**Kick-off: walking robot for a university gait laboratory**

The laboratory studies balance and needs a child-size two-legged walking robot whose controllers its students can rewrite. They want it in use this academic year. We build one a year.

What it must do:
- Have twelve driven axes, six in each leg.
- Swing each leg 60° forward, bend the knee 115°, turn each leg 40° either way, and tilt 15° either way at hip and ankle.
- Walk on a flat floor in 100 mm steps, lifting the foot 40 mm, each step within 1.5 s.
- Stand on either foot for as long as an experiment lasts.
- Run untethered for one hour at 48 V and 450 W average. The supply stays below 60 V DC. Its batteries must be a common stock type that can charge overnight unattended.

Limits:
- Standing straight, it fits within 550 mm width, 650 mm depth and 1,400 mm height.
- It weighs no more than 75 kg. It always runs under the laboratory's gantry, which must be able to lift it whole.
- It works indoors, dry, at 15 to 30 °C.

It carries the laboratory's own equipment:
- A four-slot instrument computer, 257 wide, 213 deep and 177 high, 24 V, with M4 threads in its sides, and its small input and output chassis.
- One six-axis force sensor under a foot, 82 across and 34 high, with four M5 threads in each face at ±26 by ±12 mm. A second sensor will follow, and must fit without changing the leg's length.

An operator at a distance, or someone beside the robot, must be able to cut drive power. It stays off until deliberately restarted. Students will change equipment and take legs off, so both must be possible with hand tools.

Our shop turns, mills, grinds, saws, welds, bends sheet, cuts by laser and prints plastics. Suppliers cast, forge, mould, extrude, cut gears, coat metal and assemble circuit boards.

# The design

**What one foot has to carry**

Standing on one foot sizes this robot. I start from a mass budget of 60 kg, but as the pieces get sizes the tally reaches about 68 kg, so the loads use 68: some 40 kg of torso and 14 kg in each leg.

With the legs 155 mm apart, the standing hip carries the torso at 77.5 mm and the lifted leg at 155 mm: 9.81 × (40 × 0.0775 + 14 × 0.155) = 52 N m about the fore-and-aft axis. I design for 58.

At the knee, the robot walks with its hips 38 mm below their straight height, which on one foot leans thigh and shank 21.2° each. The knee then lies 230 × sin 21.2° = 83 mm ahead of the ankle, under 62 kg: 608 N × 0.083 m = 50 N m. This is why thigh and shank are only 230 mm long. At 300 mm the same stance needs 66 N m.

To bring the torso over one foot the legs must lean about 10°, since 422 mm × tan 10° = 74 mm.

**Where the axes and motors go**

Yaw, roll and pitch cross at one point in the hip, and pitch and roll cross in the ankle. Joint angles then follow from a triangle. Stacking the joints would be easier to build, but adds length and offsets to every calculation the students make.

For reduction I compare planetary and strain wave gears. A planetary with 15 arc-minutes of play at the hip lets the sole wander 578 × 0.0044 = 2.5 mm, in one joint of six. Strain wave gears avoid that, are 17 to 22 mm thick over their rings, and bring a cross roller bearing that serves as the joint's main bearing.

A motor in line with each gear would be simplest, but motor and encoder are 82 mm long and would stand out of the leg by that much. At hip pitch, knee and ankle pitch they fit across the leg, in the 96 mm between its side plates, and a belt outside the plate takes only 19 mm with its pulley clamps. The belt also lets me trim each ratio. The ankle roll is the exception: its motor lies inside the ankle's cross block and turns the gear directly.

The knee needs 0.35 N m at the motor. A 40 mm motor gives 0.187 N m, and one with twice the torque at that diameter would be about 140 mm long. Two motors on one belt fit.

With 70 % efficiency the lasting torques are:

- Hip roll: 0.187 × 64/22 × 160 × 0.7 = 61 N m, against 58.
- Knee: 2 × 0.187 × 28/22 × 160 × 0.7 = 53 N m, against 50.
- Hip pitch: 0.187 × 36/26 × 120 × 0.7 = 22 N m.
- Ankle pitch: 0.187 × 30/26 × 120 × 0.7 = 18 N m.
- Ankle roll: 0.187 × 160 × 0.7 = 21 N m, against an estimated 14 at 10° of lean.
- Hip yaw: 0.1 × 36/26 × 100 × 0.7 = 9.7 N m, or 9.8 at the output ring's exact 101:1.

Hip roll pays for its ratio with speed, 90°/s. A step needs 10° in 0.6 s, so that is ample.

The yaw gear's bearing carries the whole leg. With hip roll at its 100 N m peak and pitch at 60, it sees √(100² + 60²) = 117 N m and allows 124, a thin margin that has to be tested against hard landings. A side force of 7 / 0.086 = 81 N at the hip axes, 86 mm below the bearing, uses it up, so before release the yaw needs a larger gear or the hip lower current limits. Size 17 is drawn, for an axis that needs little torque.

**Plates, blocks and the far side of each joint**

At one robot a year nothing justifies tooling. Thigh and shank are pairs of 8 mm plates in 6061, milled because they hold bearing seats, spigots and sunk fields, and tied by cross plates with tapped edges. The cross blocks of hip and ankle are 7075, milled from all sides. They are open above and below, so cutters and screws reach the inside.

Opposite each roll and pitch gear a hollow stub runs in a 25 × 37 mm ball bearing. A close seat there would fight the gear's own bearing, so the seat is 0.25 mm over size. The ring finds the gear's axis as the plate is screwed on, and retaining compound sets it.

Dowels carry the torques of hip roll and knee into the next plates. At the hip two 4 mm dowels stand 46 mm apart: 100 N m / 0.046 m = 2.2 kN, or 173 MPa in shear, before the screws' friction helps. The pins are unhardened, and the yoke top leaves 2 mm of wall beside them: both need a fatigue sum. One sits in a hole and the other in a slot, so their spacing needn't be perfect.

Every axis has a metal stop just past its working range: pins at the yaw, plate against bar at the roll axes, and a lug in a curved track at the pitch axes.

Input shafts are turned steel with ground journals. Feet, yaw stops, knee ties and cable guides are cut by laser from aluminium sheet.

**A rack the students can rearrange**

A welded box would be stiffer for its mass, but each new instrument would mean cutting it. I use 20 mm slotted profile, sawn to length, with corner brackets and clear acrylic shelves.

Four 12 V, 17 Ah sealed lead batteries give 816 Wh. Lithium would save well over 10 kg, but needs cell protection and supervised charging, and the 75 kg limit lets me keep lead. The four are 305.5 mm wide in a row, which sets the 310 mm between the rails. The computer fits the same width on rubber mounts 18.5 mm long.

The brackets that the robot hangs by have screws that enter the posts' cores, so they can't slide along the slots. Four M8 eye bolts, rated 140 kg each, take the gantry's slings.

One foot gets the force sensor. The other gets an aluminium block of the same 34 mm height and screw pattern, to be swapped for the second sensor.

**Power, stopping and cables**

A contactor parts the batteries from the drives. Its coil runs through the watchdog of the input and output chassis, a radio stop receiver and a latching button on the robot, and it stays out until the start button is pressed. The same circuit disables all six driver boards. A shunt regulator burns returned energy above 56 V.

The batteries charge in place. Clips on their terminals could slip and short them, so the charger plugs into a polarised socket on the right front post, with a 10 A fuse close to the plus pole. Students also work here with spanners, and a short can burn them or start a fire, so each of the eight terminals has a soft PVC cover that closes round its leads. Double-sided tape holds the cover's foot on the battery's lid, and it pulls off when a battery is changed.

There are no brakes. After a stop the drivers short the motors and the legs sink slowly, which is acceptable only because the robot runs under a gantry. Stopped in mid-step it can also tip over, so the slings must stay hooked on with little slack, and the rack's proof load must cover a fall into them.

Leads that cross a hip are tied to a guide on the yoke, clear of the belts. A loop behind it takes up yaw, and a bow beside the hip takes up roll and pitch.

**Building it and taking it apart**

Each gear is screwed to its plate, then its input shaft goes in through the gear's open side. Pulleys are laid in their belt and go on together, except at the yaw, where the motor's pulley is lowered into the belt. Each leg is closed by its inner plates and hung on the pelvis as a unit. The hip dowels stand out behind, so they can be pulled when a leg comes off. The back of the shank slides out with its driver board. The batteries go in last, from the front, and a padded bar then clamps them. Their covers slide down the leads once these are bolted to the terminals.

**Against the brief**

- Twelve driven axes: met.
- Ranges: met for each axis alone, with 72° forward at the hip, 130° at the knee, 45° in yaw, and at least 20° and 17° of tilt at hip and ankle. Links meet sooner when several axes near their ends together, and the legs can touch, so the controller needs a collision map.
- Walking: to be tested. The planned gait has 120 mm steps, 45 mm of lift and 1.2 s a step.
- One-foot stance: to be tested. Knee and hip roll have only about 5 % in hand. At 8° of lean the ankle roll needs its full rating or slightly more, so that stance is for short spells. So is a deep squat: with the shank at 60° each knee carries 273 N × 0.199 m = 54 N m, just over its rating. The brief sets no time limit on one foot, so this stays open: motor heat at stall has to be worked out, and motors or ratios raised if it's too much.
- Size: met, at about 480 wide over the hanger plate and the input and output chassis, 555 deep and 1,260 high.
- Mass: about 68 kg by tally; to be weighed.
- One hour at 450 W: to be tested. It takes 55 % of the nominal charge, and lead gives perhaps 60 % at that rate. At 80 % of capacity, their usual end of life, that is 48 %: too little, so they must be larger or changed sooner.
- Below 60 V: to be tested under braking. The 56 V regulator takes 600 W at its peak; what the legs return has to be worked out against that.
- Common batteries that can charge unattended: met, with the breaker off and an automatic 48 V lead charger outside the robot, which gives 3 A, rises to 57.6 V at most and then holds the batteries at float. At 3 A a full charge takes 17 / 3 = 5.7 hours, which leaves the rest of the night for its slow end.
- Laboratory equipment and both sensors: met. The computer takes 257 + 2 × (18.5 + 8) = 310 mm, straps included, and the second sensor replaces a block of its own height.
- Gantry lifting: to be tested. The eye bolts are rated for it, but the rack's brackets and slot nuts need a proof load.
- Stopping and restarting: provided for; to be tested. A welded contactor would keep the start button bridged and restart the drives when the stop is released, so the circuit needs a separate restart relay.
- Hand-tool service: met, though the board panel behind the pelvis has to come off before a leg does.
- Indoor use at 15 to 30 °C: to be tested, for the motors' temperature in long stances. Belts and boards are open, which a dry room allows, but a belt can draw in a finger or a sleeve. Guarding the belts is missed: they need guards before release, which the model doesn't have. Their shape has to be worked out over the legs' full travel, past the roll motor at the hip and the leads, with a way in to the idlers.
- In use this academic year: not shown; suppliers must give delivery times.
- Rewritable controllers: not shown; programming access to computer and boards has to be settled.

design.py (build123d, millimetres) builds the pieces and their assembly, and ends with product, the parts list, where each made piece names the folder of its shop programs. Its other words: bodies: what moves as one, the first standing still; joins: how the copies of a body hold; joints: a tree, each at 0 in the pose drawn; couples: gears, screws, belts and cables; cables: drawn only; order: each copy with the way it comes from, and how far; show: about six seconds of the product at work; yearly: how many are made in a year; spec: the ratings, loads, sizes and flows of such a product; drives: what moves each axis; balances: it walks, flies, swims or balances. Part 1 of 5:

FILE: design.py
"""Twelve-axis research biped. It faces -x; its left leg is at -y."""
from collections import defaultdict, namedtuple
from functools import cache
from math import acos, atan2, cos, degrees, dist, hypot, pi, radians, sin, tau

from build123d import *


# ---- Skeleton
THIGH, SHANK, LEG_SPACING = 230, 230, 155
LEG_HALF, PLATE, RECESS = 48, 8, 2          # half the room between the side plates, their thickness, their sunk field
LEDGE, REBATE, YOKE_HALF = 60, 2, 28        # yoke top and ankle base lie this far from the roll axis, let into the end plates
PIVOT_X, ROLL_X, HIP_ROLL_X = -45, 73, 75   # inner faces of the pivot plates, the ankle's roll plate and the hip's
SENSOR_H, FOOT_T, SOLE_T = 34, 8, 8
ANKLE_H = LEDGE + PLATE + SENSOR_H + FOOT_T + SOLE_T
YAW_Z, PELVIS_GAP, PROFILE = 97, 15, 20     # underside of the yaw plate over the hip axis
PELVIS_Z = YAW_Z + PLATE + PELVIS_GAP
RACK_Z = PELVIS_Z + PLATE + PROFILE / 2     # middle of the base rails

Pose = namedtuple("Pose", "yaw roll hip knee ankle tilt")   # from straight legs; hip and ankle forward, knee bent
POSE = {"left": Pose(3, 8, 21, 44, 23, -8), "right": Pose(3, 15, 37, 57, 20, -15)}
HIP_Z = ANKLE_H + (THIGH * cos(radians(POSE["left"].hip)) + SHANK * cos(radians(POSE["left"].ankle))) * cos(radians(POSE["left"].roll))
# Each range ends a little short of a metal stop: pins in the yaw axes, plate on bar in the roll axes, lugs in the pitch axes.
# Links meet sooner when several axes move together, and one leg can reach the other; the controller keeps them apart
RANGE = Pose((-45, 45), (-22, 20), (-30, 72), (0, 130), (-30, 60), (-17, 20))   # of the left leg

# ---- Fasteners and fits
PITCH = {3: 0.5, 4: 0.7, 5: 0.8, 8: 1.25}
CLEAR = {3: 3.4, 4: 4.5, 5: 5.5, 8: 9}
COUNTERBORE = {3: 6, 4: 7.5, 5: 9.5}
CAP_HEAD = {3: (5.5, 2.5), 4: (7, 3), 5: (8.5, 4)}      # ISO 4762: head and key
SUNK_HEAD = {3: (6.72, 2), 5: (11.2, 3)}                # ISO 10642
BUTTON_HEAD = (9.5, 2.75, 3)                            # ISO 7380 M5: head, its height, key
FIT, LEAD_IN, DOWEL = 0.03, 0.4, 3          # play on a pilot
PRESS, SLIP, JOURNAL = 0.01, 0.01, 0.005    # a bearing's seat is over size, H7, so that its outer ring slides in; its journal is over too, k5
PIN, PIN_L, PIN_OUT = 4, 14, 5              # dowels to ISO 2338: pressed into one plate, and standing so far out into the next
PIN_TIGHT, PIN_FREE, LONG_PIN_L = PIN - 2 * PRESS, PIN + 2 * SLIP, 20
PIN_SLOT = 1                                # of two dowels the first lies in a hole, the second in a slot that leaves it so much each way along their line
BEDDING = 0.25                              # a pivot bearing's seat is so much over size: the ring finds the gear's axis, and retaining compound sets it there
WASHER_T, INSERT_D = 1, 7                   # the captive washer of an M5 screw; brass inserts in the shelves
INPUT_BEARING = (8, 16, 5, 10.6)            # 688-2RS: bore, outside, width, over the inner ring
PIVOT_BEARING = (25, 37, 7, 28.8)           # 6805-2RS

# ---- Bought drives
# The gears have the outside and bolt circles of the SHD-2SH and SHG-2SH. They are ordered with a pin hole and eight output threads, at these angles each side of it.
# Liquid gasket on spigot and register, and the sealed bearings of the input shaft, keep their grease in; teeth and gasket are left out
Gear = namedtuple("Gear", "name series size ratio outside ring length circle bolts screw spline spline_circle cup bore hub_circle spigot register threads")
EVEN = (22.5, 67.5, 112.5, 157.5)
GEAR_17 = Gear("17", "SHG", 17, 100, 80, 22, 26.5, 74, 12, 3, 60, 54, 42, 15, 21, 54, 44, (30, 60, 120, 150))
GEAR_20 = Gear("20", "SHD", 20, 120, 90, 17, 19, 84, 12, 3, 69, 61.4, 50, 20, 26, 64, 52, EVEN)
GEAR_20_SLOW = GEAR_20._replace(name="20 slow", ratio=160)
GEAR_20_LONG = Gear("20 long", "SHG", 20, 160, 90, 22, 29, 84, 12, 3, 70, 62, 50, 20, 26, 64, 52, (22.5, 67.5, 90, 112.5))
GEAR_25 = Gear("25", "SHD", 25, 160, 110, 20, 22, 102, 12, 4, 84, 76, 62, 24, 30, 80, 64, EVEN)
SPIGOT_H, REGISTER_H, WAVE_T, WAVE_IN, FLANGE_T = 1.5, 1, 6, 2, 3
Motor = namedtuple("Motor", "watts d length pilot circle")
MOTOR_150, MOTOR_90 = Motor(150, 40, 71, 15, 22), Motor(90, 35, 71, 13, 26)
SHAFT_D, SHAFT_OUT, ENCODER = 6, 20.3, (32, 11.4)
SHAFT_BACK, COVER_T, COVER_RIM = 7.5, 1.4, (28, 2)       # the shaft runs on through the encoder, and ends under its push-on cover; the cover's rim: across and high
CROSS_PIN, CROSS_PIN_Z, HUB_SLOT = (2.5, 16), 13, (2.6, 4)      # a dowel to ISO 2338 in the ankle roll motor's shaft; the slot in its hub: width and depth
SHAFT_SEAL, BEARING_CAP, CAP_CIRCLE = (6, 15, 4), (34, 3), 25
BELT_PITCH, BELT_W, BELT_T = 3, 9, 1.3
FLANGES = {22: 28, 26: 30, 28: 30, 30: 34, 36: 39, 64: 66}       # of the pulleys, by their teeth
PULLEY_Z, PULLEY_W, BUSHING_D, IDLER_D = 9, 12, 12, 13
BELT_Z = PULLEY_Z + PULLEY_W / 2

# Belt drives in their plate's coordinates: the gear's pulley, then motors and idlers counter-clockwise.
Idler = namedtuple("Idler", "x y angle back ahead")      # its slot runs at angle, from back to ahead of it
Belt = namedtuple("Belt", "gear at clock teeth motor motor_teeth wheels")
HIP_BELT = Belt(GEAR_20, (0, 0), -5, 36, MOTOR_150, 26, [Idler(-35.5, -47.5, -35, 11, 5), (-37, -99), Idler(-3, -59, 0, 6, 15)])
KNEE_BELT = Belt(GEAR_25, (0, -THIGH), 15, 28, MOTOR_150, 22, [Idler(14.5, -171, 10, 4, 4), (0.5, -149), (-41.5, -160), Idler(-38, -184, 10, 7, 3)])
ANKLE_BELT = Belt(GEAR_20, (0, -SHANK), 3, 30, MOTOR_150, 26, [Idler(3.5, -176, 15, 5, 9), (-16.5, -141), Idler(-26.5, -180, 15, 5, 5)])
ROLL_BELT = Belt(GEAR_20_LONG, (0, 0), 15, 64, MOTOR_150, 22, [(73, 66), Idler(33, 49.5, 132, 4, 6)])
YAW_BELT = Belt(GEAR_17, (0, 0), 15, 36, MOTOR_90, 26, [Idler(72, 9, 104, 8, 5), (131, 32.5)])

# ---- Thigh and shank; outlines are circles (x, y, radius), a negative radius being a hollow
THIGH_OUTLINE = [(0, 0, 47), (-81, -8, -30), (-58, -48, 12), (-50, -164, 20), (-86, -204, -30), (0, -THIGH, 56), (45, -181, -10), (65, -108, -30), (17, -62, 30)]
THIGH_FIELD = [(0, 0, 36), (-81, -12, -40), (-54, -52, 8), (-50, -160, 12), (-86, -213, -41), (0, -THIGH, 45), (40, -183, -16), (65, -106, -41), (17, -60, 19)]
THIGH_HOLES = {9: [(27, -45), (3, -76), (3, -93), (3, -109)], 8: [(-26, -76), (-12, -85), (-12, -101)], 7: [(3, -123)],
               6: [(-27, -60), (-42, -68), (17, -85), (17, -101), (-12, -117), (17, -117), (-50, -125), (-31, -125)],
               5: [(17, -69), (-12, -69), (-41, -135), (-21, -135), (-51, -139), (-31, -139)], 3.4: [(-11, -125), (31, -93)]}
LOOM_TIES, TIE_HOLE, TIE_REACH = [(39, -58), (-22.5, -145)], 5.5, 9.5       # a cable tie passes holes so far each side of its middle, or goes round the plate's edge
FEED_TIE, FEED_BUSH, FEED_BUSH_D = (19, -42), (22, -72), 18               # the 48 V feeds are tied to the inner plate, and enter through a grommet
THIGH_INNER_HOLES = {9: [(x, y) for x in (-48, -31, -14, 3) for y in (-60, -77, -94, -111, -128, -145, -162)], FEED_BUSH_D: [FEED_BUSH],
                     TIE_HOLE: [(x + side * TIE_REACH, y) for (x, y), side in ((LOOM_TIES[0], -1), (FEED_TIE, -1), (FEED_TIE, 1))]}
SHANK_OUTLINE = [(-57, -61, 2), (-39, -180, 20), (0, -SHANK, 47), (37, -188.5, -8), (-1, -144, 30), (39, -112, -20), (13, -65, 6)]
SHANK_FIELD = [(-44, -76, 6), (-39, -179, 11), (0, -SHANK, 36), (37, -190, -18), (-1, -144, 20), (39, -112, -30), (3, -76, 6)]
SHANK_HOLES = {9: [(-39, -84), (-20, -92), (-39, -99), (-20, -107), (-39, -114)], 8: [(-39, -160)],
               7: [(-20, -77), (0, -86), (0, -101), (0, -116), (-39, -130), (-39, -145)]}
THIGH_SLOT, SHANK_SLOT = ((-56, -60), (-56, -76), 8), ((9, -142), (9, -158), 7)
LOOP_HOLES = {7: SHANK_HOLES[7][1], 9: SHANK_HOLES[9][0]}       # a cable's spare length lies on the left shank between these
VENT_D, HIP_VENTS, KNEE_VENTS, ANKLE_VENTS = 5.5, (70, 250), (30, 120, 210, 300), (78, 258)   # between the gear's screws
Cross = namedtuple("Cross", "x top bottom screws dowels", defaults=[()])       # a cross plate: its middle, ends, edge screws and dowels
THIGH_FRONT = Cross(-66, -50, -165, (-83, -121, -159), (-62, -145))
THIGH_REAR = Cross(28, -111, -160, (-119, -153))
SHANK_TOP = Cross(-64, 17, -59, (-48, -24, -2), (11, -39))       # lies level: z, then its ends, screws and dowels along x
SHANK_TOP_T = 10
SHANK_FRONT = Cross(-55, -69, -125, (-74, -108))
SHANK_REAR, SHANK_DRIVER = Cross(15, -69, -133, (-85, -108)), -102
KNEE_TIE, TIE_T = Cross(-56, -204, -237, (-209, -230)), 3
DRIVE_EAR_Y, PIVOT_EAR_Y = -15, 25                       # inner faces of the knee ears
EAR_TOE, EAR_SCREWS, EAR_DOWELS = -43, (-36, -17, 2), (10, -27)
DRIVE_EAR_FACE = LEG_HALF - GEAR_25.length + DRIVE_EAR_Y
# A lug on the driven link runs in a curved track in the inner plate, whose ends stop it
Lug = namedtuple("Lug", "radius d angle")
BLOCK_LUG, KNEE_LUG, LUG_H, TRACK_DEPTH = Lug(35, 8, 180), Lug(45, 10, -90), 8, 4

# ---- Cross block, pivots, yoke and foot
BLOCK_H, BLOCK_FRONT, BLOCK_INNER, WALL, SIDE_WALL, BOSS_H = 25, -40, 43, 6, 5, 2
BLOCK_OUTER = LEG_HALF - GEAR_20.length
BLOCK_REAR, HIP_BLOCK_REAR = ROLL_X - GEAR_20_SLOW.length, HIP_ROLL_X - GEAR_20_LONG.length
MOTOR_PAD = 1                                            # the ankle roll motor stands on it, clear of the hollow's round corner
MOTOR_FACE = BLOCK_REAR - BOSS_H - WALL - MOTOR_PAD
STUB_PILOT, STUB_FLANGE, STUB_CIRCLE, STUB_BORE, STUB_FLOOR, STUB_BACK = 41, 55, 47, 21, -3, 5      # the ankle roll motor goes in through a stub's seat
STUB_SCREWS = (45, 120)                                  # each side of the flag's middle; they are uneven, so a stub goes on one way only
HIP_FLAGS, ANKLE_FLAGS, KNEE_FLAG = (180, 90), (0, -90), 90       # where the flags point in their seats: of the pitch stub, then of the roll stub
FLAG_FOOT, FLAG_TOP = PLATE + 1, 14
SENSOR_SCREWS = [(23, 6.5), (23, -6.5)]
GUARD_D, GUARD_H, GUARD_SCREWS = 60, 13, [(0, 26.5), (0, -26.5)]
PIVOT_SCREWS, ROLL_SCREWS = (-16, 0, 16), (-20, -7, 7, 20)
HIP_ROLL_SCREWS, HIP_ROLL_DOWELS = (-15, -5, 5, 15), (-23, 23)
GUSSET_T, GUSSET_Y, GUSSET_HOLE, BUSH_AT, BUSH_D = 6, 24, 2.5, (50, 0), 6
Gusset = namedtuple("Gusset", "outline along up holes")
FRONT_GUSSET = Gusset([(0, 0), (26, 0), (26, 3), (3, 22), (0, 22)], 12, 13, [(6, 4), (6, 8.5)])
REAR_GUSSET = Gusset([(0, 0), (52, 0), (52, 3), (6, 19), (0, 19)], 15, 13, [(10.5, 4), (10.5, 8.5), (10.5, 13), (20, 4), (29, 4)])
# All leads that cross a hip are tied to a guide on the yoke: on its arm toward the thigh, and on its tongue, which ends behind the roll pulleys
GUIDE_HALF, GUIDE_T, GUIDE_ROOT, GUIDE_TIP, GUIDE_ARM = 15, 3, 43, 112, (65, 41)
GUIDE_Z, GUIDE_SCREWS, GUIDE_TIE_IN = YAW_Z - GEAR_17.length, [(48, -8), (48, 8)], 5       # its ties lie in notches, so far from the ends
YAW_PINS = [(-25, 40), (-25, -40)]
YAW_STOP_T, YAW_STOP_SCREWS = 10, [(-46, -14), (-46, 14)]      # the pins meet the stop at 50 each way
SENSOR_D, SENSOR_BOLTS, ANKLE_BLOCK = 82, [(x, y) for x in (-26, 26) for y in (-12, 12)], 68
BRACKET_ANGLE, BRACKET_L, BRACKET_SCREWS = (12, 30, 3), 20, [(-5, -47), (5, -47)]     # under the ankle base's inner ear
EAR_EDGE = 55
TOE, HEEL, FOOT_W, FOOT_CLIP = -128, 77, 130, (30, 27)
PLUG_AT = (-72, -5, 62)                                  # the spare sensor plug on the left foot: x, y, angle

# ---- Pelvis and rack; heights from the middle of the base rails
POST_X, POST_Y, POST_L, BASE_L, ARM_L, STUB_L = 102.5, 165, 540, 285, 210, 100
CROSS_L, SIDE_L = 2 * POST_Y - PROFILE, 2 * POST_X - PROFILE
MID_T, GUARD_RAIL_T, SHELF_T, ARM_T, UPPER_SHELF_T, TOP_T, BOOM_T = 99, 101, 202, 327, 406, 488, -47
TOP_RAILS, ACRYLIC, RIBBON_TIE_X = (-100, 0, 100), 8, 172
BRACKET, BRACKET_T, BRACKET_SCREW = 28, 4.5, 18
# The brackets by which the robot hangs can't slide on the posts: their screws reach on into holes through the core
FOOT_LOCK, HEAD_LOCK = PROFILE / 2 + BRACKET_SCREW, TOP_T - PROFILE / 2 - BRACKET_SCREW
POST_D, PELVIS_POSTS, PELVIS_BEAM = 12, [(x, y) for x in (-35, 63) for y in (-115, 115)] + [(80, 0)], [(-44, -40), (-44, 40)]
PELVIS_BOLTS = [(x, y) for x in (-POST_X, POST_X) for y in (-138, 138)] + [(-POST_X, -24), (-POST_X, 24), (POST_X, 0)]
YAW_SWITCH, SWITCH_SCREWS, IMU_SCREWS = YAW_PINS[0], [(-21, -10), (-21, 10)], [(-28, -10), (-28, 10)]
PELVIS_TIE_X = 68       # it holds the leads of the yaw switches and the inertial unit up, over the loom guides
HANGER, EYE_BOLTS, EYE_SHANK = (100, 460, 10), [(x, y) for x in (-26, 26) for y in (-160, 160)], 25
WASHERS = {4: (4.3, 12, 1), 5: (5.3, 10, 1), 8: (8.4, 16, 1.6)}       # ISO 7093 for M4, ISO 7089 for the others
HANGER_SCREWS = [(x, y) for x in (-38, 38) for y in (TOP_RAILS[0], TOP_RAILS[2])]
BATTERY, BATTERY_LID, MAT_T = (181, 76, 167), 24, 4
BATTERY_Y, RAIL_TAPE_T = [(k - 1.5) * (BATTERY[1] + 0.5) for k in range(4)], 0.2      # four of the widest, 77, leave 1.6 between the taped rails
# A padded bar lies across the lids; its two arms reach rods that stand on the cross rails, before and behind the row
HOLD_DOWN, HOLD_ARM_W, HOLD_PAD_T, TIE_RODS, ROD_L = (32, 250, 8), 16, 8, [(POST_X, 0), (-POST_X, 0)], 185
COMPUTER, COMPUTER_X, SWAY = (213, 257, 177), -100, 5       # it hangs on its rubber mounts, with so much air under it and round its feet
COMPUTER_T, COMPUTER_FOOT, COMPUTER_FEET = SHELF_T + ACRYLIC + SWAY, (18, 10), [(x, y) for x in (-80, 80) for y in (-112, 112)]
SLOT_PITCH, CARD_Y, HOOD_L = 20, {"link": -105, "force": -85, "CAN": -65, "controller": -45}, 32       # the four slots
PORTS = {"IO chassis": ("link", 52, 36), "left force": ("force", 58, 24), "right force": ("force", 31, 24), "left CAN": ("CAN", 100, 16), "right CAN": ("CAN", 80, 16),
         "USB": ("controller", 28, 16)}      # each plug: its card, its height in the case, its width
STRAP, STRAP_T0, MOUNT_X, MOUNT_T, STRAP_SCREWS = (50, 150), 212, 77, (229, 345), (250, 324)
IO_Y, IO_SCREWS = -202, [(-35, 0), (70, 0)]
CONVERTER, CONVERTER_X, CONVERTER_SCREWS = (115, 215, 50), 8, [(x, y) for x in (-25, 25) for y in (-75, 75)]
CONTACTOR_SCREWS, SENSOR_LEAD, WRAP_L, SHORT_WRAP_L = [(0, -27), (0, 27)], 6, 216, 60
CLAMP_SCREWS, CLAMP = [(50, -40), (50, 40)], (28, 68, 14)       # the shunt regulator lies under the hanger plate, its heat sink of 1 K/W; x is across the robot
RECEIVER, BOX_X, BOX_SCREWS = (60, 36, 26), 344, [(-20, 0), (20, 0)]
CHARGE_SOCKET, CHARGE_T, CHARGE_ASIDE = (60, 20, 26), 200, 4.4      # on the right front post; its leads leave the end terminals so far beside the main ones
STOP_BOX, STOP_HEAD, START_HEAD = (60, 40, 70), (40, 48), (14, 14)       # on the right boom; each head: across, and how far from the boom

# ---- Boards; x is up, y across
PCB_T, SPACER, SPACER_COLLAR, PAD_T = 1.6, 3, 4, 1
DRIVER, DRIVER_HOLES = (-40, 32, -46, 46), [(x, y) for x in (-24, 24) for y in (-41, 41)]
SINK, SINK_BASE, SINK_FINS, SINK_Y, SINK_SCREWS = (50, 31, 30), 5, 8, (-16.5, 16.5), (-21, 21)
SINK_WINDOW = (52, 67)
DRIVER_SOCKETS = {"supply": (10, -39), "a": (-7, -39), "b": (-7, 39), "signal": (9.2, 39)}
XT30_PITCH = 5
DRIVER_POLES = {"supply": (-XT30_PITCH, 0, 0), "a": (-XT30_PITCH, 0, 0), "b": (XT30_PITCH, 0, 0)}       # from the plus pole, which takes the red lead, to the minus pole
INTERFACE, INTERFACE_HOLES = (-23, 23, -38, 38), [(x, y) for x in (-19, 19) for y in (-25, 25)]       # the thigh board has this outline too
STANDOFF, STANDOFF_STUD, STANDOFF_THREAD = {3: 17, 4: 11}, 6, 8       # under the interface boards and the converter
LINK_SOCKET, CAN_SOCKET, STOP_SOCKET, DRIVE_SOCKETS = (-8, 0), (-12.5, 0), (13.5, 33), [(18.5, -10.5), (18.5, 10.5)]
ENCODER_SOCKETS, HOME_SOCKETS = [(x, y) for y in (-33, 33) for x in (-12, 0)], [(-19, y) for y in (-13.5, -4.5, 4.5, 13.5)]
STACK_POSTS, STACK_L, STACK_DRIVER, STACK_INTERFACE = [(x, y) for x in (-65, -158) for y in (-28, 28)], 59, -112, -190
STACK_TUBE, STACK_SEAT = (10, 5), 1.5
SMALL_SINK, SMALL_SINK_Y, TAPE_T = (24, 16, 34), -8, 3
PANEL_DRIVERS, PANEL_INTERFACES = [(22, -100), (22, 100)], [(-72, -85), (-72, 85)]      # the heel passes these with the knee at its stop
PANEL_SCREWS = [(BOOM_T, y) for y in (-135, -30, 30, 135)]
BUS_SCREWS, BREAKER_SCREWS, FUSE_SCREWS = [(25, -38), (25, 38)], [(-15, -30), (-15, 30)], [(-66, -24), (-66, 24)]
PRECHARGE_SCREWS, RELAY_SCREWS, STOP_BLOCK_SCREWS = [(48, -20), (48, 20)], [(-33, -20), (-33, 20)], [(-90, -30), (-90, 30)]
PANEL_UNIT_SCREWS = BUS_SCREWS + BREAKER_SCREWS + FUSE_SCREWS + PRECHARGE_SCREWS + RELAY_SCREWS + STOP_BLOCK_SCREWS
PANEL_TIE, WAY_PITCH = (-30, 46), 9      # a tie on each side holds a leg's feeds and stop lead; the bus block's fused ways

MIN, MID, MAX = Align.MIN, Align.CENTER, Align.MAX
CUT, ORIGIN = Mode.SUBTRACT, [(0, 0)]


# ---------------------------------------------------------------- Features

def circle(d, count, start=0, at=(0, 0)):
    """Places on a bolt circle."""
    return [(at[0] + d / 2 * cos(a), at[1] + d / 2 * sin(a)) for a in (radians(start + 360 * k / count) for k in range(count))]


def around(spots, at):
    return [(at[0] + x, at[1] + y) for x, y in spots]


def tangents(circles):
    """For each circle of a counter-clockwise loop, the outward normals at which the loop meets and leaves it."""
    ways = [atan2(b[1] - a[1], b[0] - a[0]) - acos((a[2] - b[2]) / dist(a[:2], b[:2])) for a, b in zip(circles, circles[1:] + circles[:1])]
    return [(ways[k - 1], ways[k - 1] + ((ways[k] - ways[k - 1]) % tau if c[2] > 0 else -((ways[k - 1] - ways[k]) % tau))) for k, c in enumerate(circles)]


def outline(circles):
    """A face bounded by arcs of the circles and the tangents between them."""
    def on(c, angle):
        return c[0] + c[2] * cos(angle), c[1] + c[2] * sin(angle)
    with BuildSketch() as sketch:
        with BuildLine():
            for c, following, (meets, leaves) in zip(circles, circles[1:] + circles[:1], tangents(circles)):
                ThreePointArc(on(c, meets), on(c, (meets + leaves) / 2), on(c, leaves))
                Line(on(c, leaves), on(following, leaves))
        make_face()
    return sketch.sketch


def polygon(points, radius=0):
    with BuildSketch() as sketch:
        with BuildLine():
            Polyline(*points, close=True)
        make_face()
        if radius:
            fillet(sketch.vertices(), radius)
    return sketch.sketch


def rectangle(x0, x1, y0, y1, radius=0):
    return polygon([(x0, y0), (x1, y0), (x1, y1), (x0, y1)], radius)


def mirrored(points):
    """The half of an outline at -y, closed by its image at +y."""
    return points + [(x, -y) for x, y in reversed(points)]


def slot(a, b, width):
    return outline([(*a, width / 2), (*b, width / 2)])


def prism(sketch, z0, z1, mode=Mode.ADD, plane=Plane.XY):
    extrude(plane.offset(min(z0, z1)) * sketch, amount=abs(z1 - z0), dir=plane.z_dir, mode=mode)


def block(x0, x1, y0, y1, z0, z1, mode=Mode.ADD):
    with Locations((min(x0, x1), min(y0, y1), min(z0, z1))):
        Box(abs(x1 - x0), abs(y1 - y0), abs(z1 - z0), align=MIN, mode=mode)


def rounds(spots, d, z0, z1, mode=Mode.ADD, plane=Plane.XY):
    with Locations(*[plane.location * Pos(x, y, (z0 + z1) / 2) for x, y in spots]):
        Cylinder(d / 2, abs(z1 - z0), mode=mode)


def cones(spots, d0, z0, d1, z1, mode, plane=Plane.XY):
    (z0, d0), (z1, d1) = sorted([(z0, d0), (z1, d1)])
    with Locations(*[plane.location * Pos(x, y, z0) for x, y in spots]):
        Cone(d0 / 2, d1 / 2, z1 - z0, align=(MID, MID, MIN), mode=mode)


def turned(profile, mode=Mode.ADD):
    """Revolves (diameter, z) points about z."""
    revolve(Plane.XZ * polygon([(d / 2, z) for d, z in profile]), Axis.Z, mode=mode)


def holes(spots, d, z0, z1, plane=Plane.XY):
    rounds(spots, d, z0, z1, CUT, plane)


def toward(z0, z1):
    return 1 if z1 > z0 else -1


def seat(spots, d, mouth, floor, plane=Plane.XY):
    """A bore with a lead-in."""
    holes(spots, d, mouth, floor, plane)
    cones(spots, d + 2 * LEAD_IN, mouth, d, mouth + toward(mouth, floor) * LEAD_IN, CUT, plane)


def spigot(at, d, foot, tip, plane=Plane.XY):
    """A pilot for a bore of d, with a lead-in."""
    edge = tip - toward(foot, tip) * LEAD_IN
    rounds([at], d - FIT, foot, edge, plane=plane)
    cones([at], d - FIT, edge, d - FIT - 2 * LEAD_IN, tip, Mode.ADD, plane)


def tapped(spots, m, mouth, depth, plane=Plane.XY):
    """A blind thread, drilled three pitches deeper; a negative depth runs down."""
    holes(spots, m, mouth, mouth + depth, plane)
    holes(spots, m - PITCH[m], mouth, mouth + depth + toward(0, depth) * 3 * PITCH[m], plane)


def reamed(spots, d, mouth, depth, plane=Plane.XY, past=1):
    """A blind hole for a dowel, drilled deeper than it is reamed; a negative depth runs down."""
    holes(spots, d, mouth, mouth + depth, plane)
    holes(spots, round(d) - 0.2, mouth, mouth + depth + toward(0, depth) * past, plane)


def dowel_slot(pair, z0, z1):
    """For the second of two dowels: it holds across their line, and is free along it."""
    along = (Vector(pair[1]) - Vector(pair[0])).normalized() * PIN_SLOT
    prism(slot(*around([(-along.X, -along.Y), (along.X, along.Y)], pair[1]), PIN_FREE), z0, z1, CUT)


def dowel_seats(pair):
    """A hole and a slot in a side plate's inner face."""
    reamed(pair[:1], PIN_FREE, 0, PIN_OUT + 0.3)
    dowel_slot(pair, 0, PIN_OUT + 0.3)


def counterbored(spots, m, head, tip, depth, plane=Plane.XY):
    holes(spots, CLEAR[m], head, tip, plane)
    holes(spots, COUNTERBORE[m], head, head + toward(head, tip) * depth, plane)


def countersunk(spots, m, head, tip, plane=Plane.XY):
    holes(spots, CLEAR[m], head, tip, plane)
    cones(spots, SUNK_HEAD[m][0], head, CLEAR[m], head + toward(head, tip) * (SUNK_HEAD[m][0] - CLEAR[m]) / 2, CUT, plane)


def edge_holes(cross, m, depth, z):
    """Threads and dowel holes in both side edges of a cross plate."""
    for side in (1, -1):
        tapped([(x, z) for x in cross.screws], m, side * LEG_HALF, -side * depth, Plane.XZ)
        if cross.dowels:
            reamed([(x, z) for x in cross.dowels], PIN_TIGHT, side * LEG_HALF, side * (PIN_OUT - PIN_L), Plane.XZ, 2)


def spline_screws(gear, skip=0):
    """skip: the pairs of places next to the pin that a wall covers."""
    return [circle(gear.spline_circle, 1, side * angle)[0] for angle in gear.threads[skip:] for side in (1, -1)]


def gear_seat(gear, at, clock, bearing=True):
    """On a drive plate, whose inner face is z = 0: spigot and threads for the gear's outer ring, seat of the input bearing."""
    spigot(at, gear.spigot, 0, -SPIGOT_H)
    holes(circle(gear.circle, gear.bolts, clock, at), gear.screw, 0, PLATE)
    if bearing:
        seat([at], INPUT_BEARING[1] + SLIP, -SPIGOT_H, INPUT_BEARING[2])
        holes([at], INPUT_BEARING[1] - 3, 0, PLATE)


def spline_seat(gear, face, back, plane=Plane.XY, skip=0, bearing=True):
    """On the driven link: register, pin hole and screw holes for the circular spline, seat of the second input bearing."""
    spigot((0, 0), gear.register, face, face + REGISTER_H, plane)
    if bearing:
        seat(ORIGIN, INPUT_BEARING[1] + SLIP, face + REGISTER_H, face - INPUT_BEARING[2], plane)
        holes(ORIGIN, INPUT_BEARING[1] - 3, face, back, plane)
    holes(spline_screws(gear, skip), CLEAR[gear.screw], face, back, plane)
    reamed([(gear.spline_circle / 2, 0)], DOWEL, face, -4, plane)


def motor_screws(motor, at=(0, 0)):
    return circle(motor.circle, 4, 45, at)


def motor_seat(motor, at, face=0, back=PLATE):
    way = toward(face, back)
    seat([at], motor.pilot, face, face + way * 2.2)
    holes([at], SHAFT_D + 4, face, back)
    counterbored(motor_screws(motor, at), 3, back, face, abs(back - face) - 3)


def idler_slot(idler, at=(0, 0), sunk=False):
    """A slot for the stud, and a wider one behind it in which the nut can't turn."""
    def ends(more):
        return [(at[0] + idler.x + s * cos(radians(idler.angle)), at[1] + idler.y + s * sin(radians(idler.angle))) for s in (-idler.back - more, idler.ahead + more)]
    prism(slot(*ends(0), CLEAR[4]), 0, PLATE, CUT)
    prism(slot(*ends(0.6), 7.2), 0, 3.4, CUT)
    if sunk:
        prism(slot(*ends(0), 8.5), PLATE - RECESS, PLATE, CUT)


def idlers(belt):
    return [w for w in belt.wheels if isinstance(w, Idler)]


def motors(belt):
    return [w for w in belt.wheels if not isinstance(w, Idler)]


def belt_drive_seats(belt, vents=(), sunk=False):
    gear_seat(belt.gear, belt.at, belt.clock)
    for at in motors(belt):
        motor_seat(belt.motor, at)
    for idler in idlers(belt):
        idler_slot(idler, sunk=sunk)
    if vents:
        holes([circle(belt.gear.circle, 1, a, belt.at)[0] for a in vents], VENT_D, 0, PLATE)


def pivot_seat(at, angle):
    """Seat of a pivot bearing behind a lip, and the threads for its home sensor."""
    seat([at], PIVOT_BEARING[1] + BEDDING, 0, PIVOT_BEARING[2])
    holes([at], PIVOT_BEARING[1] - 2, 0, PLATE)
    holes([tuple((Pos(*at) * Rot(0, 0, angle) * Pos(*p)).position)[:2] for p in SENSOR_SCREWS], 3, 0, PLATE)


def stub_screws(flag=0):
    return [circle(STUB_CIRCLE, 1, flag + side * angle)[0] for angle in STUB_SCREWS for side in (1, -1)]


def stub_seat(face, back, plane, flag):
    seat(ORIGIN, STUB_PILOT, face, back, plane)
    holes(stub_screws(flag), 3, face, back, plane)


def lug_at(lug):
    return circle(2 * lug.radius, 1, lug.angle)


def stop_track(at, lug, turns):
    """The track of a lug that turns from the first to the second of turns, counter-clockwise."""
    with BuildSketch() as track:
        with BuildLine():
            middle = CenterArc(at, lug.radius, lug.angle + turns[0], turns[1] - turns[0])
        SlotArc(middle, lug.d + 1)
    prism(track.sketch, 0, TRACK_DEPTH, CUT)


def driver_seat(at, thickness):
    """Window for the heat sinks and threads for the board."""
    prism(rectangle(at[0] - SINK_WINDOW[0] / 2, at[0] + SINK_WINDOW[0] / 2, at[1] - SINK_WINDOW[1] / 2, at[1] + SINK_WINDOW[1] / 2, 3.2), 0, thickness, CUT)
    holes(around(DRIVER_HOLES, at), 3, 0, thickness)


def handed(hand):
    if hand < 0:
        mirror(about=Plane.XZ, mode=Mode.REPLACE)


# ---------------------------------------------------------------- Thigh and shank

def thigh_rim_screws():
    return [(c.x, y) for c in (THIGH_FRONT, THIGH_REAR) for y in c.screws]


def shank_rim_screws():
    return [(c.x, y) for c in (SHANK_FRONT, SHANK_REAR) for y in c.screws]


def thigh_plate_blank(lightening):
    prism(outline(THIGH_OUTLINE), 0, PLATE)
    for d, spots in lightening.items():
        holes(spots, d, 0, PLATE)
    counterbored(thigh_rim_screws(), 3, PLATE, 0, 3.2)
    dowel_seats([(THIGH_FRONT.x, y) for y in THIGH_FRONT.dowels])
    tapped([(y, PLATE / 2) for y in KNEE_TIE.screws], 3, KNEE_TIE.x, 6, Plane.YZ)


def shank_plate_blank():
    prism(outline(SHANK_OUTLINE), 0, PLATE)
    for d, spots in SHANK_HOLES.items():
        holes(spots, d, 0, PLATE)
    prism(slot(*SHANK_SLOT), 0, PLATE, CUT)
    counterbored(shank_rim_screws(), 3, PLATE, 0, 3.2)
    counterbored([(x, SHANK_TOP.x) for x in SHANK_TOP.screws], 4, PLATE, 0, 4)
    dowel_seats([(x, SHANK_TOP.x) for x in SHANK_TOP.dowels])       # these carry the knee's moment


def make_thigh_drive_plate(hand=1):
    with BuildPart() as plate:
        thigh_plate_blank(THIGH_HOLES)
        prism(slot(*THIGH_SLOT), 0, PLATE, CUT)
        prism(outline(THIGH_FIELD), PLATE - RECESS, PLATE, CUT)
        belt_drive_seats(HIP_BELT, HIP_VENTS)
        belt_drive_seats(KNEE_BELT, KNEE_VENTS)
        handed(hand)
    return plate.part


def make_thigh_inner_plate(hand=1):
    with BuildPart() as plate:
        thigh_plate_blank(THIGH_INNER_HOLES)
        pivot_seat((0, 0), -90)
        pivot_seat((0, -THIGH), 90)
        stop_track((0, 0), BLOCK_LUG, RANGE.hip)
        stop_track((0, -THIGH), KNEE_LUG, RANGE.knee)
        handed(hand)
    return plate.part


def make_shank_drive_plate(hand=1):
    with BuildPart() as plate:
        shank_plate_blank()
        prism(outline(SHANK_FIELD), PLATE - RECESS, PLATE, CUT)
        belt_drive_seats(ANKLE_BELT, ANKLE_VENTS)
        handed(hand)
    return plate.part


def make_shank_inner_plate(hand=1):
    with BuildPart() as plate:
        shank_plate_blank()
        pivot_seat((0, -SHANK), 90)
        stop_track((0, -SHANK), BLOCK_LUG, (-RANGE.ankle[1], -RANGE.ankle[0]))
        holes([(y, x - SHANK) for x, y in GUARD_SCREWS], 3, 0, PLATE)
        handed(hand)
    return plate.part


def cross_plate_blank(cross):
    prism(rectangle(cross.bottom, cross.top, -LEG_HALF, LEG_HALF), 0, PLATE)
    edge_holes(cross, 3, 8.2, PLATE / 2)


def make_thigh_front():
    with BuildPart() as plate:
        cross_plate_blank(THIGH_FRONT)
        prism(rectangle(-146, -76, -30, 30, 10), 0, PLATE, CUT)     # the motor leads pass here
        holes(STACK_POSTS, 4, 0, PLATE)
        holes(STACK_POSTS, STACK_TUBE[0] + 0.5, PLATE - STACK_SEAT, PLATE)
    return plate.part


def make_thigh_rear():
    with BuildPart() as plate:
        cross_plate_blank(THIGH_REAR)
        prism(rectangle(THIGH_REAR.bottom - 10, -136, -35, 35, 6), 0, PLATE, CUT)   # the shank's heat sinks fold into this arch
        prism(slot((-124, -18), (-124, 18), 12), 0, PLATE, CUT)
    return plate.part


def make_knee_tie():
    with BuildPart() as plate:
        prism(rectangle(KNEE_TIE.bottom, KNEE_TIE.top, -LEG_HALF - PLATE, LEG_HALF + PLATE, 1), 0, TIE_T)
        for side in (1, -1):
            prism(slot((-220, side * 14), (-220, side * 38), 17), 0, TIE_T, CUT)
        holes([(x, y * (LEG_HALF + PLATE / 2)) for x in KNEE_TIE.screws for y in (1, -1)], CLEAR[3], 0, TIE_T)
    return plate.part


def under_ears(xs):
    return [(x, y) for x in xs for y in (DRIVE_EAR_Y - PLATE / 2, PIVOT_EAR_Y + PLATE / 2)]


def make_shank_top():
    half = SHANK_TOP_T / 2
    with BuildPart() as plate:
        prism(rectangle(SHANK_TOP.bottom, SHANK_TOP.top, -LEG_HALF, LEG_HALF), -half, half)
        prism(rectangle(-46, 4, -11, 23, 8), -half, half, CUT)        # cable way
        holes(under_ears(EAR_SCREWS), CLEAR[4], -half, half)
        for face in (half, -half):
            seat(under_ears(EAR_DOWELS[:1]), PIN_FREE, face, 0)
        for pair in zip(under_ears(EAR_DOWELS[:1]), under_ears(EAR_DOWELS[1:])):
            dowel_slot(pair, -half, half)
        edge_holes(SHANK_TOP, 4, 9.5, 0)
    return plate.part


def make_shank_front():
    with BuildPart() as plate:
        cross_plate_blank(SHANK_FRONT)
        prism(rectangle(-96, -78, -33, 33, 8), 0, PLATE, CUT)
        prism(rectangle(SHANK_FRONT.bottom - 10, -109, -34, 34, 8), 0, PLATE, CUT)
        holes([(SHANK_FRONT.top - 4, side * y) for side in (1, -1) for y in (18, 35)], 2.5, 0, PLATE)
    return plate.part


def make_shank_rear():
    with BuildPart() as plate:
        cross_plate_blank(SHANK_REAR)
        driver_seat((SHANK_DRIVER, 0), PLATE)
    return plate.part


def knee_ear_blank(radius):
    foot = SHANK_TOP.x + SHANK_TOP_T / 2
    prism(outline([(0, 0, radius), (EAR_TOE + 2, foot + 2, 2), (SHANK_TOP.top - 2, foot + 2, 2)]), 0, PLATE)
    tapped([(x, PLATE / 2) for x in EAR_SCREWS], 4, -foot, -11.2, Plane.XZ)
    reamed([(x, PLATE / 2) for x in EAR_DOWELS], PIN_TIGHT, -foot, PIN_OUT - PIN_L, Plane.XZ, 2)


def make_knee_drive_ear(hand=1):
    face = DRIVE_EAR_FACE
    with BuildPart() as ear:
        knee_ear_blank(GEAR_25.spline / 2 + 2)
        rounds(ORIGIN, GEAR_25.spline + 1, PLATE, face)
        spline_seat(GEAR_25, face, 0)
        handed(hand)
    return ear.part


def make_knee_pivot_ear(hand=1):
    face = BLOCK_INNER - PIVOT_EAR_Y
    with BuildPart() as ear:
        knee_ear_blank(STUB_FLANGE / 2 + 2)
        prism(outline([(0, 0, STUB_FLANGE / 2 + 0.5), (*lug_at(KNEE_LUG)[0], KNEE_LUG.d / 2 + 1)]), PLATE, face)
        rounds(lug_at(KNEE_LUG), KNEE_LUG.d, face, face + LUG_H)
        seat(ORIGIN, STUB_PILOT, face, 0)
        tapped(stub_screws(KNEE_FLAG), 3, face, -7)
        handed(hand)
    return ear.part


# ---------------------------------------------------------------- Hip and ankle

PITCH_SIDE = Plane(origin=(0, 0, 0), x_dir=(-1, 0, 0), z_dir=(0, -1, 0))
ROLL_SIDE = Plane(origin=(0, 0, 0), x_dir=(0, -1, 0), z_dir=(1, 0, 0))
HIP_ROLL_SIDE = Plane(origin=(0, 0, 0), x_dir=(0, 1, 0), z_dir=(1, 0, 0))
INNER_SIDE = Plane(origin=(0, 0, 0), x_dir=(1, 0, 0), z_dir=(0, 1, 0))
FRONT_SIDE = Plane(origin=(0, 0, 0), x_dir=(0, 0, 1), z_dir=(-1, 0, 0))


def cross_block_blank(rear_face, gear, hollow, flags):
    """A box, open above and below, with a gear on its outer and rear walls and a stub on the two others."""
    outer, rear = BLOCK_OUTER - BOSS_H, rear_face - BOSS_H
    prism(rectangle(BLOCK_FRONT, rear, -outer, BLOCK_INNER), -BLOCK_H, BLOCK_H)
    prism(outline([(0, 0, 36), (BLOCK_FRONT + 3, BLOCK_H - 2, 2), (BLOCK_FRONT + 3, 2 - BLOCK_H, 2), (0, 0, 36), (30, -BLOCK_H - 8, -8), (42, 2 - BLOCK_H, 2),
                   (42, BLOCK_H - 2, 2), (30, BLOCK_H + 8, -8)]), outer - SIDE_WALL, outer, plane=Plane.XZ)
    prism(outline([(0, 0, 37), (BLOCK_INNER - 3, 2 - BLOCK_H, 2), (BLOCK_INNER - 3, BLOCK_H - 2, 2)]), rear - WALL, rear, plane=Plane.YZ)
    rounds(ORIGIN, gear.spline + 1, rear, rear_face, plane=ROLL_SIDE)
    prism(hollow, -BLOCK_H, BLOCK_H, CUT)
    rounds(ORIGIN, GEAR_20.spline + 1, outer, BLOCK_OUTER, plane=PITCH_SIDE)
    spline_seat(GEAR_20, BLOCK_OUTER, outer - SIDE_WALL, PITCH_SIDE, skip=1)
    stub_seat(BLOCK_INNER, BLOCK_INNER - WALL, INNER_SIDE, flags[0])
    stub_seat(-BLOCK_FRONT, -BLOCK_FRONT - WALL - 2, FRONT_SIDE, flags[1])
    rounds(lug_at(BLOCK_LUG), BLOCK_LUG.d, BLOCK_INNER, BLOCK_INNER + LUG_H, plane=INNER_SIDE)
    holes(spline_screws(GEAR_20, 3), 7, -BLOCK_INNER, WALL - BLOCK_INNER + 3, PITCH_SIDE)       # a key reaches these screws through the opposite wall


def block_hollow(rear, inner=BLOCK_INNER - 5.5):
    return rectangle(BLOCK_FRONT + WALL, rear, SIDE_WALL + BOSS_H - BLOCK_OUTER, inner, 5.5)


def make_hip_block():
    gear, wall = GEAR_20_LONG, HIP_BLOCK_REAR - BOSS_H - WALL
    with BuildPart() as cross:
        cross_block_blank(HIP_BLOCK_REAR, gear, block_hollow(wall), HIP_FLAGS)
        block(wall, HIP_BLOCK_REAR, BOSS_H - BLOCK_OUTER, -LEG_HALF, -LEG_HALF, LEG_HALF, CUT)     # room for the pitch gear's ring
        spline_seat(gear, HIP_BLOCK_REAR, wall, HIP_ROLL_SIDE)
        holes(spline_screws(gear)[:2], 7, BLOCK_FRONT, BLOCK_FRONT + WALL + 2, HIP_ROLL_SIDE)
    return cross.part


def make_cross_block():   # of the ankle
    gear, wall, top, outer = GEAR_20_SLOW, MOTOR_FACE + MOTOR_PAD, BLOCK_REAR + REGISTER_H, SIDE_WALL + BOSS_H - BLOCK_OUTER
    with BuildSketch() as hollow:
        add(block_hollow(MOTOR_FACE))
        add(rectangle(0, wall, outer, -10, 5.5))
        add(rectangle(0, wall, 10, BLOCK_INNER - 5.5, 5.5))
    with BuildPart() as cross:
        cross_block_blank(BLOCK_REAR, gear, hollow.sketch, ANKLE_FLAGS)
        spline_seat(gear, BLOCK_REAR, wall, ROLL_SIDE, skip=1, bearing=False)
        seat(ORIGIN, MOTOR_150.pilot, top, MOTOR_FACE, ROLL_SIDE)       # for the motor's pilot, and the seal of its shaft
        countersunk(motor_screws(MOTOR_150), 3, top, MOTOR_FACE, ROLL_SIDE)
        holes(spline_screws(gear, 3), 7, BLOCK_FRONT, BLOCK_FRONT + WALL + 2, ROLL_SIDE)
    return cross.part


def spindle(profile):
    """A solid of revolution from its outside, given as (diameter, z) from end to end."""
    turned([(0, profile[0][1]), *profile, (0, profile[-1][1])])


def stub_profile():
    bore, journal, top, pilot = PIVOT_BEARING[0], PIVOT_BEARING[0] + JOURNAL, PIVOT_BEARING[2], STUB_PILOT - FIT
    return [(pilot - 2 * LEAD_IN, -STUB_BACK - 2), (pilot, LEAD_IN - STUB_BACK - 2), (pilot, -STUB_BACK), (STUB_FLANGE, -STUB_BACK), (STUB_FLANGE, -1),
            (bore + 3, -1), (bore + 3, 0), (journal, 0), (journal, top), (bore - 0.6, top + 0.8), (bore - 0.6, FLAG_TOP)]


def make_pivot_stub(turned_only=False):
    with BuildPart() as stub:
        spindle(stub_profile())
        holes(ORIGIN, STUB_BORE, STUB_FLOOR, FLAG_TOP)
        if not turned_only:
            block(-STUB_BORE, 0, -STUB_BORE, STUB_BORE, FLAG_FOOT, FLAG_TOP, CUT)     # half of the rim is left as the home flag
            countersunk(stub_screws(), 3, -1, -STUB_BACK)
    return stub.part


def make_sensor_guard():
    with BuildPart() as guard:
        rounds(ORIGIN, GUARD_D, 0, GUARD_H)
        holes(ORIGIN, GUARD_D - 14, 0, GUARD_H - 2)
        block(0, GUARD_D, -12, 12, 0, GUARD_H - 2, CUT)
        holes(GUARD_SCREWS, CLEAR[3], 0, GUARD_H)
    return guard.part


def wave_top(gear):
    return WAVE_IN + WAVE_T - gear.length


def shaft_profile(gear, stock=0):
    """The gear's end and the pulley's end, each toward the flange; stock is left on the diameters that fit."""
    journal, width, shoulder, seat_d = INPUT_BEARING[0] + JOURNAL + stock, INPUT_BEARING[2], INPUT_BEARING[0] + 1.6, SHAFT_D + stock
    end, top, pilot, flange, tip = -gear.length - width, wave_top(gear), gear.bore - FIT + stock, gear.hub_circle + 6, PULLEY_Z + PULLEY_W
    cam, lead = top - WAVE_T + 1, LEAD_IN + stock / 2
    return ([(journal - 2 * lead, end), (journal, end + lead), (journal, 0.2 - gear.length), (shoulder, 0.2 - gear.length), (shoulder, cam), (pilot - 2 * lead, cam), (pilot, cam + lead), (pilot, top), (flange, top)],
            [(seat_d - 2 * lead, tip), (seat_d, tip - lead), (seat_d, width + 1.5 - stock / 2), (journal, width + 0.5 - stock / 2), (journal, 0), (shoulder, 0), (shoulder, top + FLANGE_T), (flange, top + FLANGE_T)])


def make_input_shaft(gear):
    gear_end, pulley_end = shaft_profile(gear)
    with BuildPart() as shaft:
        spindle(gear_end + pulley_end[::-1])
        holes(circle(gear.hub_circle, 4, 45), CLEAR[3], wave_top(gear), wave_top(gear) + FLANGE_T)
    return shaft.part


def hub_profile(stock=0):
    """The motor's end and the bearing's end, each toward the flange; stock is left on the journal."""
    top, pilot, flange = wave_top(GEAR_20_SLOW), GEAR_20_SLOW.bore - FIT, GEAR_20_SLOW.hub_circle + 6
    journal, tip, shoulder, lead = INPUT_BEARING[0] + JOURNAL + stock, INPUT_BEARING[2] - 0.2, INPUT_BEARING[0] + 1.6, LEAD_IN + stock / 2
    return ([(pilot - 2 * LEAD_IN, top - WAVE_T), (pilot, top - WAVE_T + LEAD_IN), (pilot, top), (flange, top)],
            [(journal - 2 * lead, tip), (journal, tip - lead), (journal, 0), (shoulder, 0), (shoulder, top + FLANGE_T), (flange, top + FLANGE_T)])


HUB_BORE_END, HUB_DRILL_END, HUB_THREAD = -6.5, -5.9, 9


def make_motor_hub(slotted=True):
    """Its own bearing sets the wave generator's depth and takes its thrust; it slides on the motor's shaft, whose cross pin drives it."""
    motor_end, bearing_end = hub_profile()
    (_, foot), (flange, top), (_, tip) = motor_end[0], motor_end[-1], bearing_end[0]
    with BuildPart() as hub:
        spindle(motor_end + bearing_end[::-1])
        seat(ORIGIN, SHAFT_D + FIT, foot, HUB_BORE_END)
        holes(ORIGIN, SHAFT_D - 0.2, foot, HUB_DRILL_END)
        holes(ORIGIN, 5 - PITCH[5], foot, tip)
        holes(ORIGIN, 5, tip - HUB_THREAD, tip)
        holes(circle(GEAR_20_SLOW.hub_circle, 4, 45), CLEAR[3], top, top + FLANGE_T)
        if slotted:
            side = [(HUB_SLOT[0] / 2 + LEAD_IN, foot), (HUB_SLOT[0] / 2, foot + LEAD_IN), (HUB_SLOT[0] / 2, foot + HUB_SLOT[1])]
            prism(polygon(side + [(-y, z) for y, z in reversed(side)]), -flange, flange, CUT, Plane.YZ)
    return hub.part


def make_bearing_cap():
    with BuildPart() as cap:
        rounds(ORIGIN, BEARING_CAP[0], 0, BEARING_CAP[1])
        holes(ORIGIN, INPUT_BEARING[1] - 3, 0, BEARING_CAP[1])
        countersunk(circle(CAP_CIRCLE, 3), 3, BEARING_CAP[1], 0)
    return cap.part


def end_plate_seat(screws, m):
    """The rebate in which the yoke top or ankle base lies, and the holes for the screws into it."""
    prism(rectangle(LEDGE, LEDGE + 2 * PLATE, -YOKE_HALF - 10, YOKE_HALF + 5, 4), 0, REBATE, CUT)
    spots = [(LEDGE + PLATE / 2, y) for y in screws]
    if m == 3:
        counterbored(spots, m, PLATE, 0, 3.2)
    else:
        holes(spots, CLEAR[m], 0, PLATE)


def gusset_screws(gusset):
    return [(LEDGE - gusset.up, y) for y in (-GUSSET_Y, GUSSET_Y)]

def make_pivot_plate():
    with BuildPart() as plate:
        prism(outline([(0, 0, YOKE_HALF), (LEDGE + PLATE - 1, 1 - YOKE_HALF, 1), (LEDGE + PLATE - 1, YOKE_HALF - 1, 1)]), 0, PLATE)
        pivot_seat((0, 0), 0)
        end_plate_seat(PIVOT_SCREWS, 3)
        holes(gusset_screws(FRONT_GUSSET) + [(x, y) for x in (-18, 18) for y in (-14.5, 14.5)], CLEAR[3], 0, PLATE)
        holes([(x, side * y) for x, y in ((39, 13.5), (28, 17)) for side in (1, -1)], 7, 0, PLATE)
        holes([BUSH_AT], BUSH_D, 0, PLATE)      # the sensor's lead passes here
    return plate.part


def make_hip_roll_plate(hand=1):
    with BuildPart() as plate:
        prism(outline([(0, 0, 46), (LEDGE + PLATE - 2, 2 - YOKE_HALF, 2), (LEDGE + PLATE + 8, 35, -8), (*motors(ROLL_BELT)[0], 22)]), 0, PLATE)
        belt_drive_seats(ROLL_BELT, sunk=True)
        end_plate_seat(HIP_ROLL_SCREWS, 4)
        dowels = [(LEDGE + PLATE / 2, y) for y in HIP_ROLL_DOWELS]      # these carry the hip's roll torque
        for face in (REBATE, PLATE):
            seat(dowels[:1], PIN_FREE, face, (REBATE + PLATE) / 2)
        dowel_slot(dowels, 0, PLATE)
        handed(hand)
    return plate.part


def make_ankle_roll_plate():
    with BuildPart() as plate:
        prism(outline([(0, 0, 46), (42, -YOKE_HALF - 8, -8), (LEDGE + PLATE - 1, 1 - YOKE_HALF, 1), (LEDGE + PLATE - 1, YOKE_HALF - 1, 1), (42, YOKE_HALF + 8, -8)]), 0, PLATE)
        gear_seat(GEAR_20_SLOW, (0, 0), 15, bearing=False)
        holes(ORIGIN, BEARING_CAP[0] + 1, INPUT_BEARING[2], PLATE)      # the hub's bearing lies between a lip and a sunk cap
        seat(ORIGIN, INPUT_BEARING[1] + SLIP, INPUT_BEARING[2], 0)
        holes(ORIGIN, INPUT_BEARING[1] - 3, -SPIGOT_H, 0)
        holes(circle(CAP_CIRCLE, 3), 3, -SPIGOT_H, INPUT_BEARING[2])
        end_plate_seat(ROLL_SCREWS, 4)
        holes(gusset_screws(REAR_GUSSET), CLEAR[3], 0, PLATE)
    return plate.part


def make_gusset(gusset):
    with BuildPart() as plate:
        prism(polygon(gusset.outline), -GUSSET_T / 2, GUSSET_T / 2)
        holes(gusset.holes, GUSSET_HOLE, -GUSSET_T, GUSSET_T)
        tapped([(gusset.up, 0)], 3, 0, 6.8, Plane.YZ)
        tapped([(gusset.along, 0)], 3, 0, -8, Plane.XZ)
    return plate.part


def yoke_bar(half, rear, screws):
    """The bar between pivot plate and roll plate, widened on both sides by an outline; z = 0 is toward the cross block."""
    prism(rectangle(PIVOT_X - REBATE, rear + REBATE, -YOKE_HALF, YOKE_HALF), 0, PLATE)
    prism(outline(half + [(x, -y, r) for x, y, r in reversed(half)]), 0, PLATE)
    tapped([(y, PLATE / 2) for y in PIVOT_SCREWS], 3, PIVOT_X - REBATE, 10, Plane.YZ)
    tapped([(y, PLATE / 2) for y in screws], 4, rear + REBATE, -11.2, Plane.YZ)


def gusset_feet(x):
    return [(x, -GUSSET_Y), (x, GUSSET_Y)]


YOKE_GRIP, HIP_DOWEL_DEPTH = 7, 6.5


def make_yoke_top():
    face = YAW_Z - GEAR_17.length - LEDGE
    x, y = YAW_PINS[0]
    with BuildPart() as yoke:
        yoke_bar([(x - 16, 3 - YOKE_HALF, 3), (x - 12, -YOKE_HALF - 6, -6), (x, -y, 6), (x + 12, -YOKE_HALF - 6, -6), (x + 16, 3 - YOKE_HALF, 3)], HIP_ROLL_X, HIP_ROLL_SCREWS)
        reamed([(y, PLATE / 2) for y in HIP_ROLL_DOWELS], PIN_TIGHT, HIP_ROLL_X + REBATE, -HIP_DOWEL_DEPTH, Plane.YZ, 2)
        rounds(ORIGIN, GEAR_17.spline, PLATE, face)
        for side in (1, -1):
            block(-GEAR_17.spline, GEAR_17.spline, side * YOKE_HALF, side * GEAR_17.spline, PLATE, face, CUT)
            prism(rectangle(-23, 24, side * (YOKE_HALF - 2), side * (YOKE_HALF + 8.4), 4), 0, 4, CUT)      # the thigh's plates stop against these
        spline_seat(GEAR_17, face, 0)
        holes(spline_screws(GEAR_17), COUNTERBORE[3], 0, face - YOKE_GRIP)
        counterbored(gusset_feet(PIVOT_X + FRONT_GUSSET.along), 3, PLATE, 0, 3.2)
        seat(YAW_PINS, 5 - 2 * PRESS, PLATE, 0)
        prism(rectangle(GUIDE_ROOT, HIP_ROLL_X - 3, -GUIDE_HALF, GUIDE_HALF, 2), PLATE, face)       # the loom guide's pad
        tapped(GUIDE_SCREWS, 3, face, -6.5)
    return yoke.part


def make_loom_guide():
    (x, y), half, t = GUIDE_ARM, GUIDE_HALF, GUIDE_T / 2
    with BuildPart() as guide:
        prism(polygon([(GUIDE_ROOT, -half), (GUIDE_TIP, -half), (GUIDE_TIP, half), (x + half, half), (x + half, y), (x - half, y), (x - half, half), (GUIDE_ROOT, half)], 2), -t, t)
        with Locations(*[(GUIDE_TIP - GUIDE_TIE_IN, side * half) for side in (1, -1)]):
            Box(4, 2, GUIDE_T, mode=CUT)
        with Locations(*[(x + side * half, y - GUIDE_TIE_IN) for side in (1, -1)]):
            Box(2, 4, GUIDE_T, mode=CUT)
        holes(GUIDE_SCREWS, CLEAR[3], -t, t)
    return guide.part


def make_ankle_base():
    with BuildPart() as base:
        flange = (0, 0, SENSOR_D / 2 + 1)
        yoke_bar([(-44, 3 - YOKE_HALF, 3), (-34, -YOKE_HALF - 6, -6), flange, (-20, -44, -6), (-11, 3 - EAR_EDGE, 3), (11, 3 - EAR_EDGE, 3), (20, -44, -6), flange,
                  (34, -YOKE_HALF - 6, -6), (44, 3 - YOKE_HALF, 3)], ROLL_X, ROLL_SCREWS)
        for side in (1, -1):
            prism(rectangle(-20, 20, side * 21, side * 65, 4), 0, 4, CUT)      # the shank's plates swing into these
        counterbored(SENSOR_BOLTS, 5, 0, PLATE, 4)
        holes(mirrored(BRACKET_SCREWS), 3, 4, PLATE)
        counterbored(gusset_feet(PIVOT_X + FRONT_GUSSET.along) + gusset_feet(ROLL_X - REAR_GUSSET.along), 3, PLATE, 0, 3.2)
    return base.part


def angle_points():
    wide, high, wall = BRACKET_ANGLE
    return [(y - EAR_EDGE, z) for y, z in ((0, 0), (wide, 0), (wide, wall), (wall, wall), (wall, high), (0, high))]


def make_foot_guard():
    """An angle that hangs from the ankle base and keeps the other foot off the force sensor."""
    with BuildPart() as guard:
        prism(polygon(angle_points()), -BRACKET_L / 2, BRACKET_L / 2, plane=Plane.YZ)
        holes(BRACKET_SCREWS, CLEAR[3], 0, BRACKET_ANGLE[2])
    return guard.part


def make_ankle_block():
    with BuildPart() as spacer:
        prism(rectangle(-ANKLE_BLOCK / 2, ANKLE_BLOCK / 2, -ANKLE_BLOCK / 2, ANKLE_BLOCK / 2, 2), 0, SENSOR_H)
        holes(ORIGIN, 40, 0, SENSOR_H)
        tapped(SENSOR_BOLTS, 5, 0, 10)
        tapped(SENSOR_BOLTS, 5, SENSOR_H, -10)
    return spacer.part


def foot_outline():
    x, y = FOOT_CLIP
    return polygon(mirrored([(TOE, y - FOOT_W / 2), (TOE + x, -FOOT_W / 2), (HEEL - x, -FOOT_W / 2), (HEEL, y - FOOT_W / 2)]), 2)


def make_foot():
    with BuildPart() as foot:
        prism(foot_outline(), 0, FOOT_T)
        countersunk(SENSOR_BOLTS, 5, 0, FOOT_T)
    return foot.part


def make_sole():
    with BuildPart() as sole:
        prism(foot_outline(), 0, SOLE_T)
        holes(SENSOR_BOLTS, 12, 0, SOLE_T)      # the foot's screws pass these
    return sole.part


# ---------------------------------------------------------------- Pelvis and rack

def both_hips(spots):
    """Places given about the left yaw axis, and their images about the right."""
    return [(x, side * (y - LEG_SPACING / 2)) for side in (1, -1) for x, y in spots]


def make_yaw_plate():
    idler = idlers(YAW_BELT)[0]
    with BuildPart() as plate:
        prism(polygon(mirrored([(-52, -125), (80, -125), (116, -80)]), 8), 0, PLATE)
        for at in both_hips(ORIGIN):
            gear_seat(GEAR_17, at, YAW_BELT.clock)
        holes(both_hips(motors(YAW_BELT)), 44, 0, PLATE)        # the belts come off through these
        idler_slot(idler, (0, -LEG_SPACING / 2), sunk=True)
        idler_slot(idler._replace(y=-idler.y, angle=-idler.angle), (0, LEG_SPACING / 2), sunk=True)
        prism(rectangle(-14, 62, -26, 26, 10), 0, PLATE, CUT)
        holes(PELVIS_POSTS + PELVIS_BEAM, 5, 0, PLATE)
        holes(both_hips(around(SWITCH_SCREWS, YAW_SWITCH)) + IMU_SCREWS, 3, 0, PLATE)
        holes(both_hips(YAW_STOP_SCREWS), CLEAR[4], 0, PLATE)
        holes([PELVIS_BOLTS[-1]], 12, 0, PLATE)
        holes([(PELVIS_TIE_X, side * TIE_REACH) for side in (1, -1)], TIE_HOLE, 0, PLATE)
    return plate.part


def make_yaw_stop():
    """A tongue that hangs from the yaw plate between the yoke's two pins; y is up."""
    half = [(22, 0), (22, -6), (4, -6), (4, -25)]
    with BuildPart() as stop:
        prism(polygon([(-x, y) for x, y in half] + half[::-1], 1), -YAW_STOP_T / 2, YAW_STOP_T / 2)
        holes([(y, 0) for _, y in YAW_STOP_SCREWS], 4, 0, 6, Plane.XZ)
    return stop.part
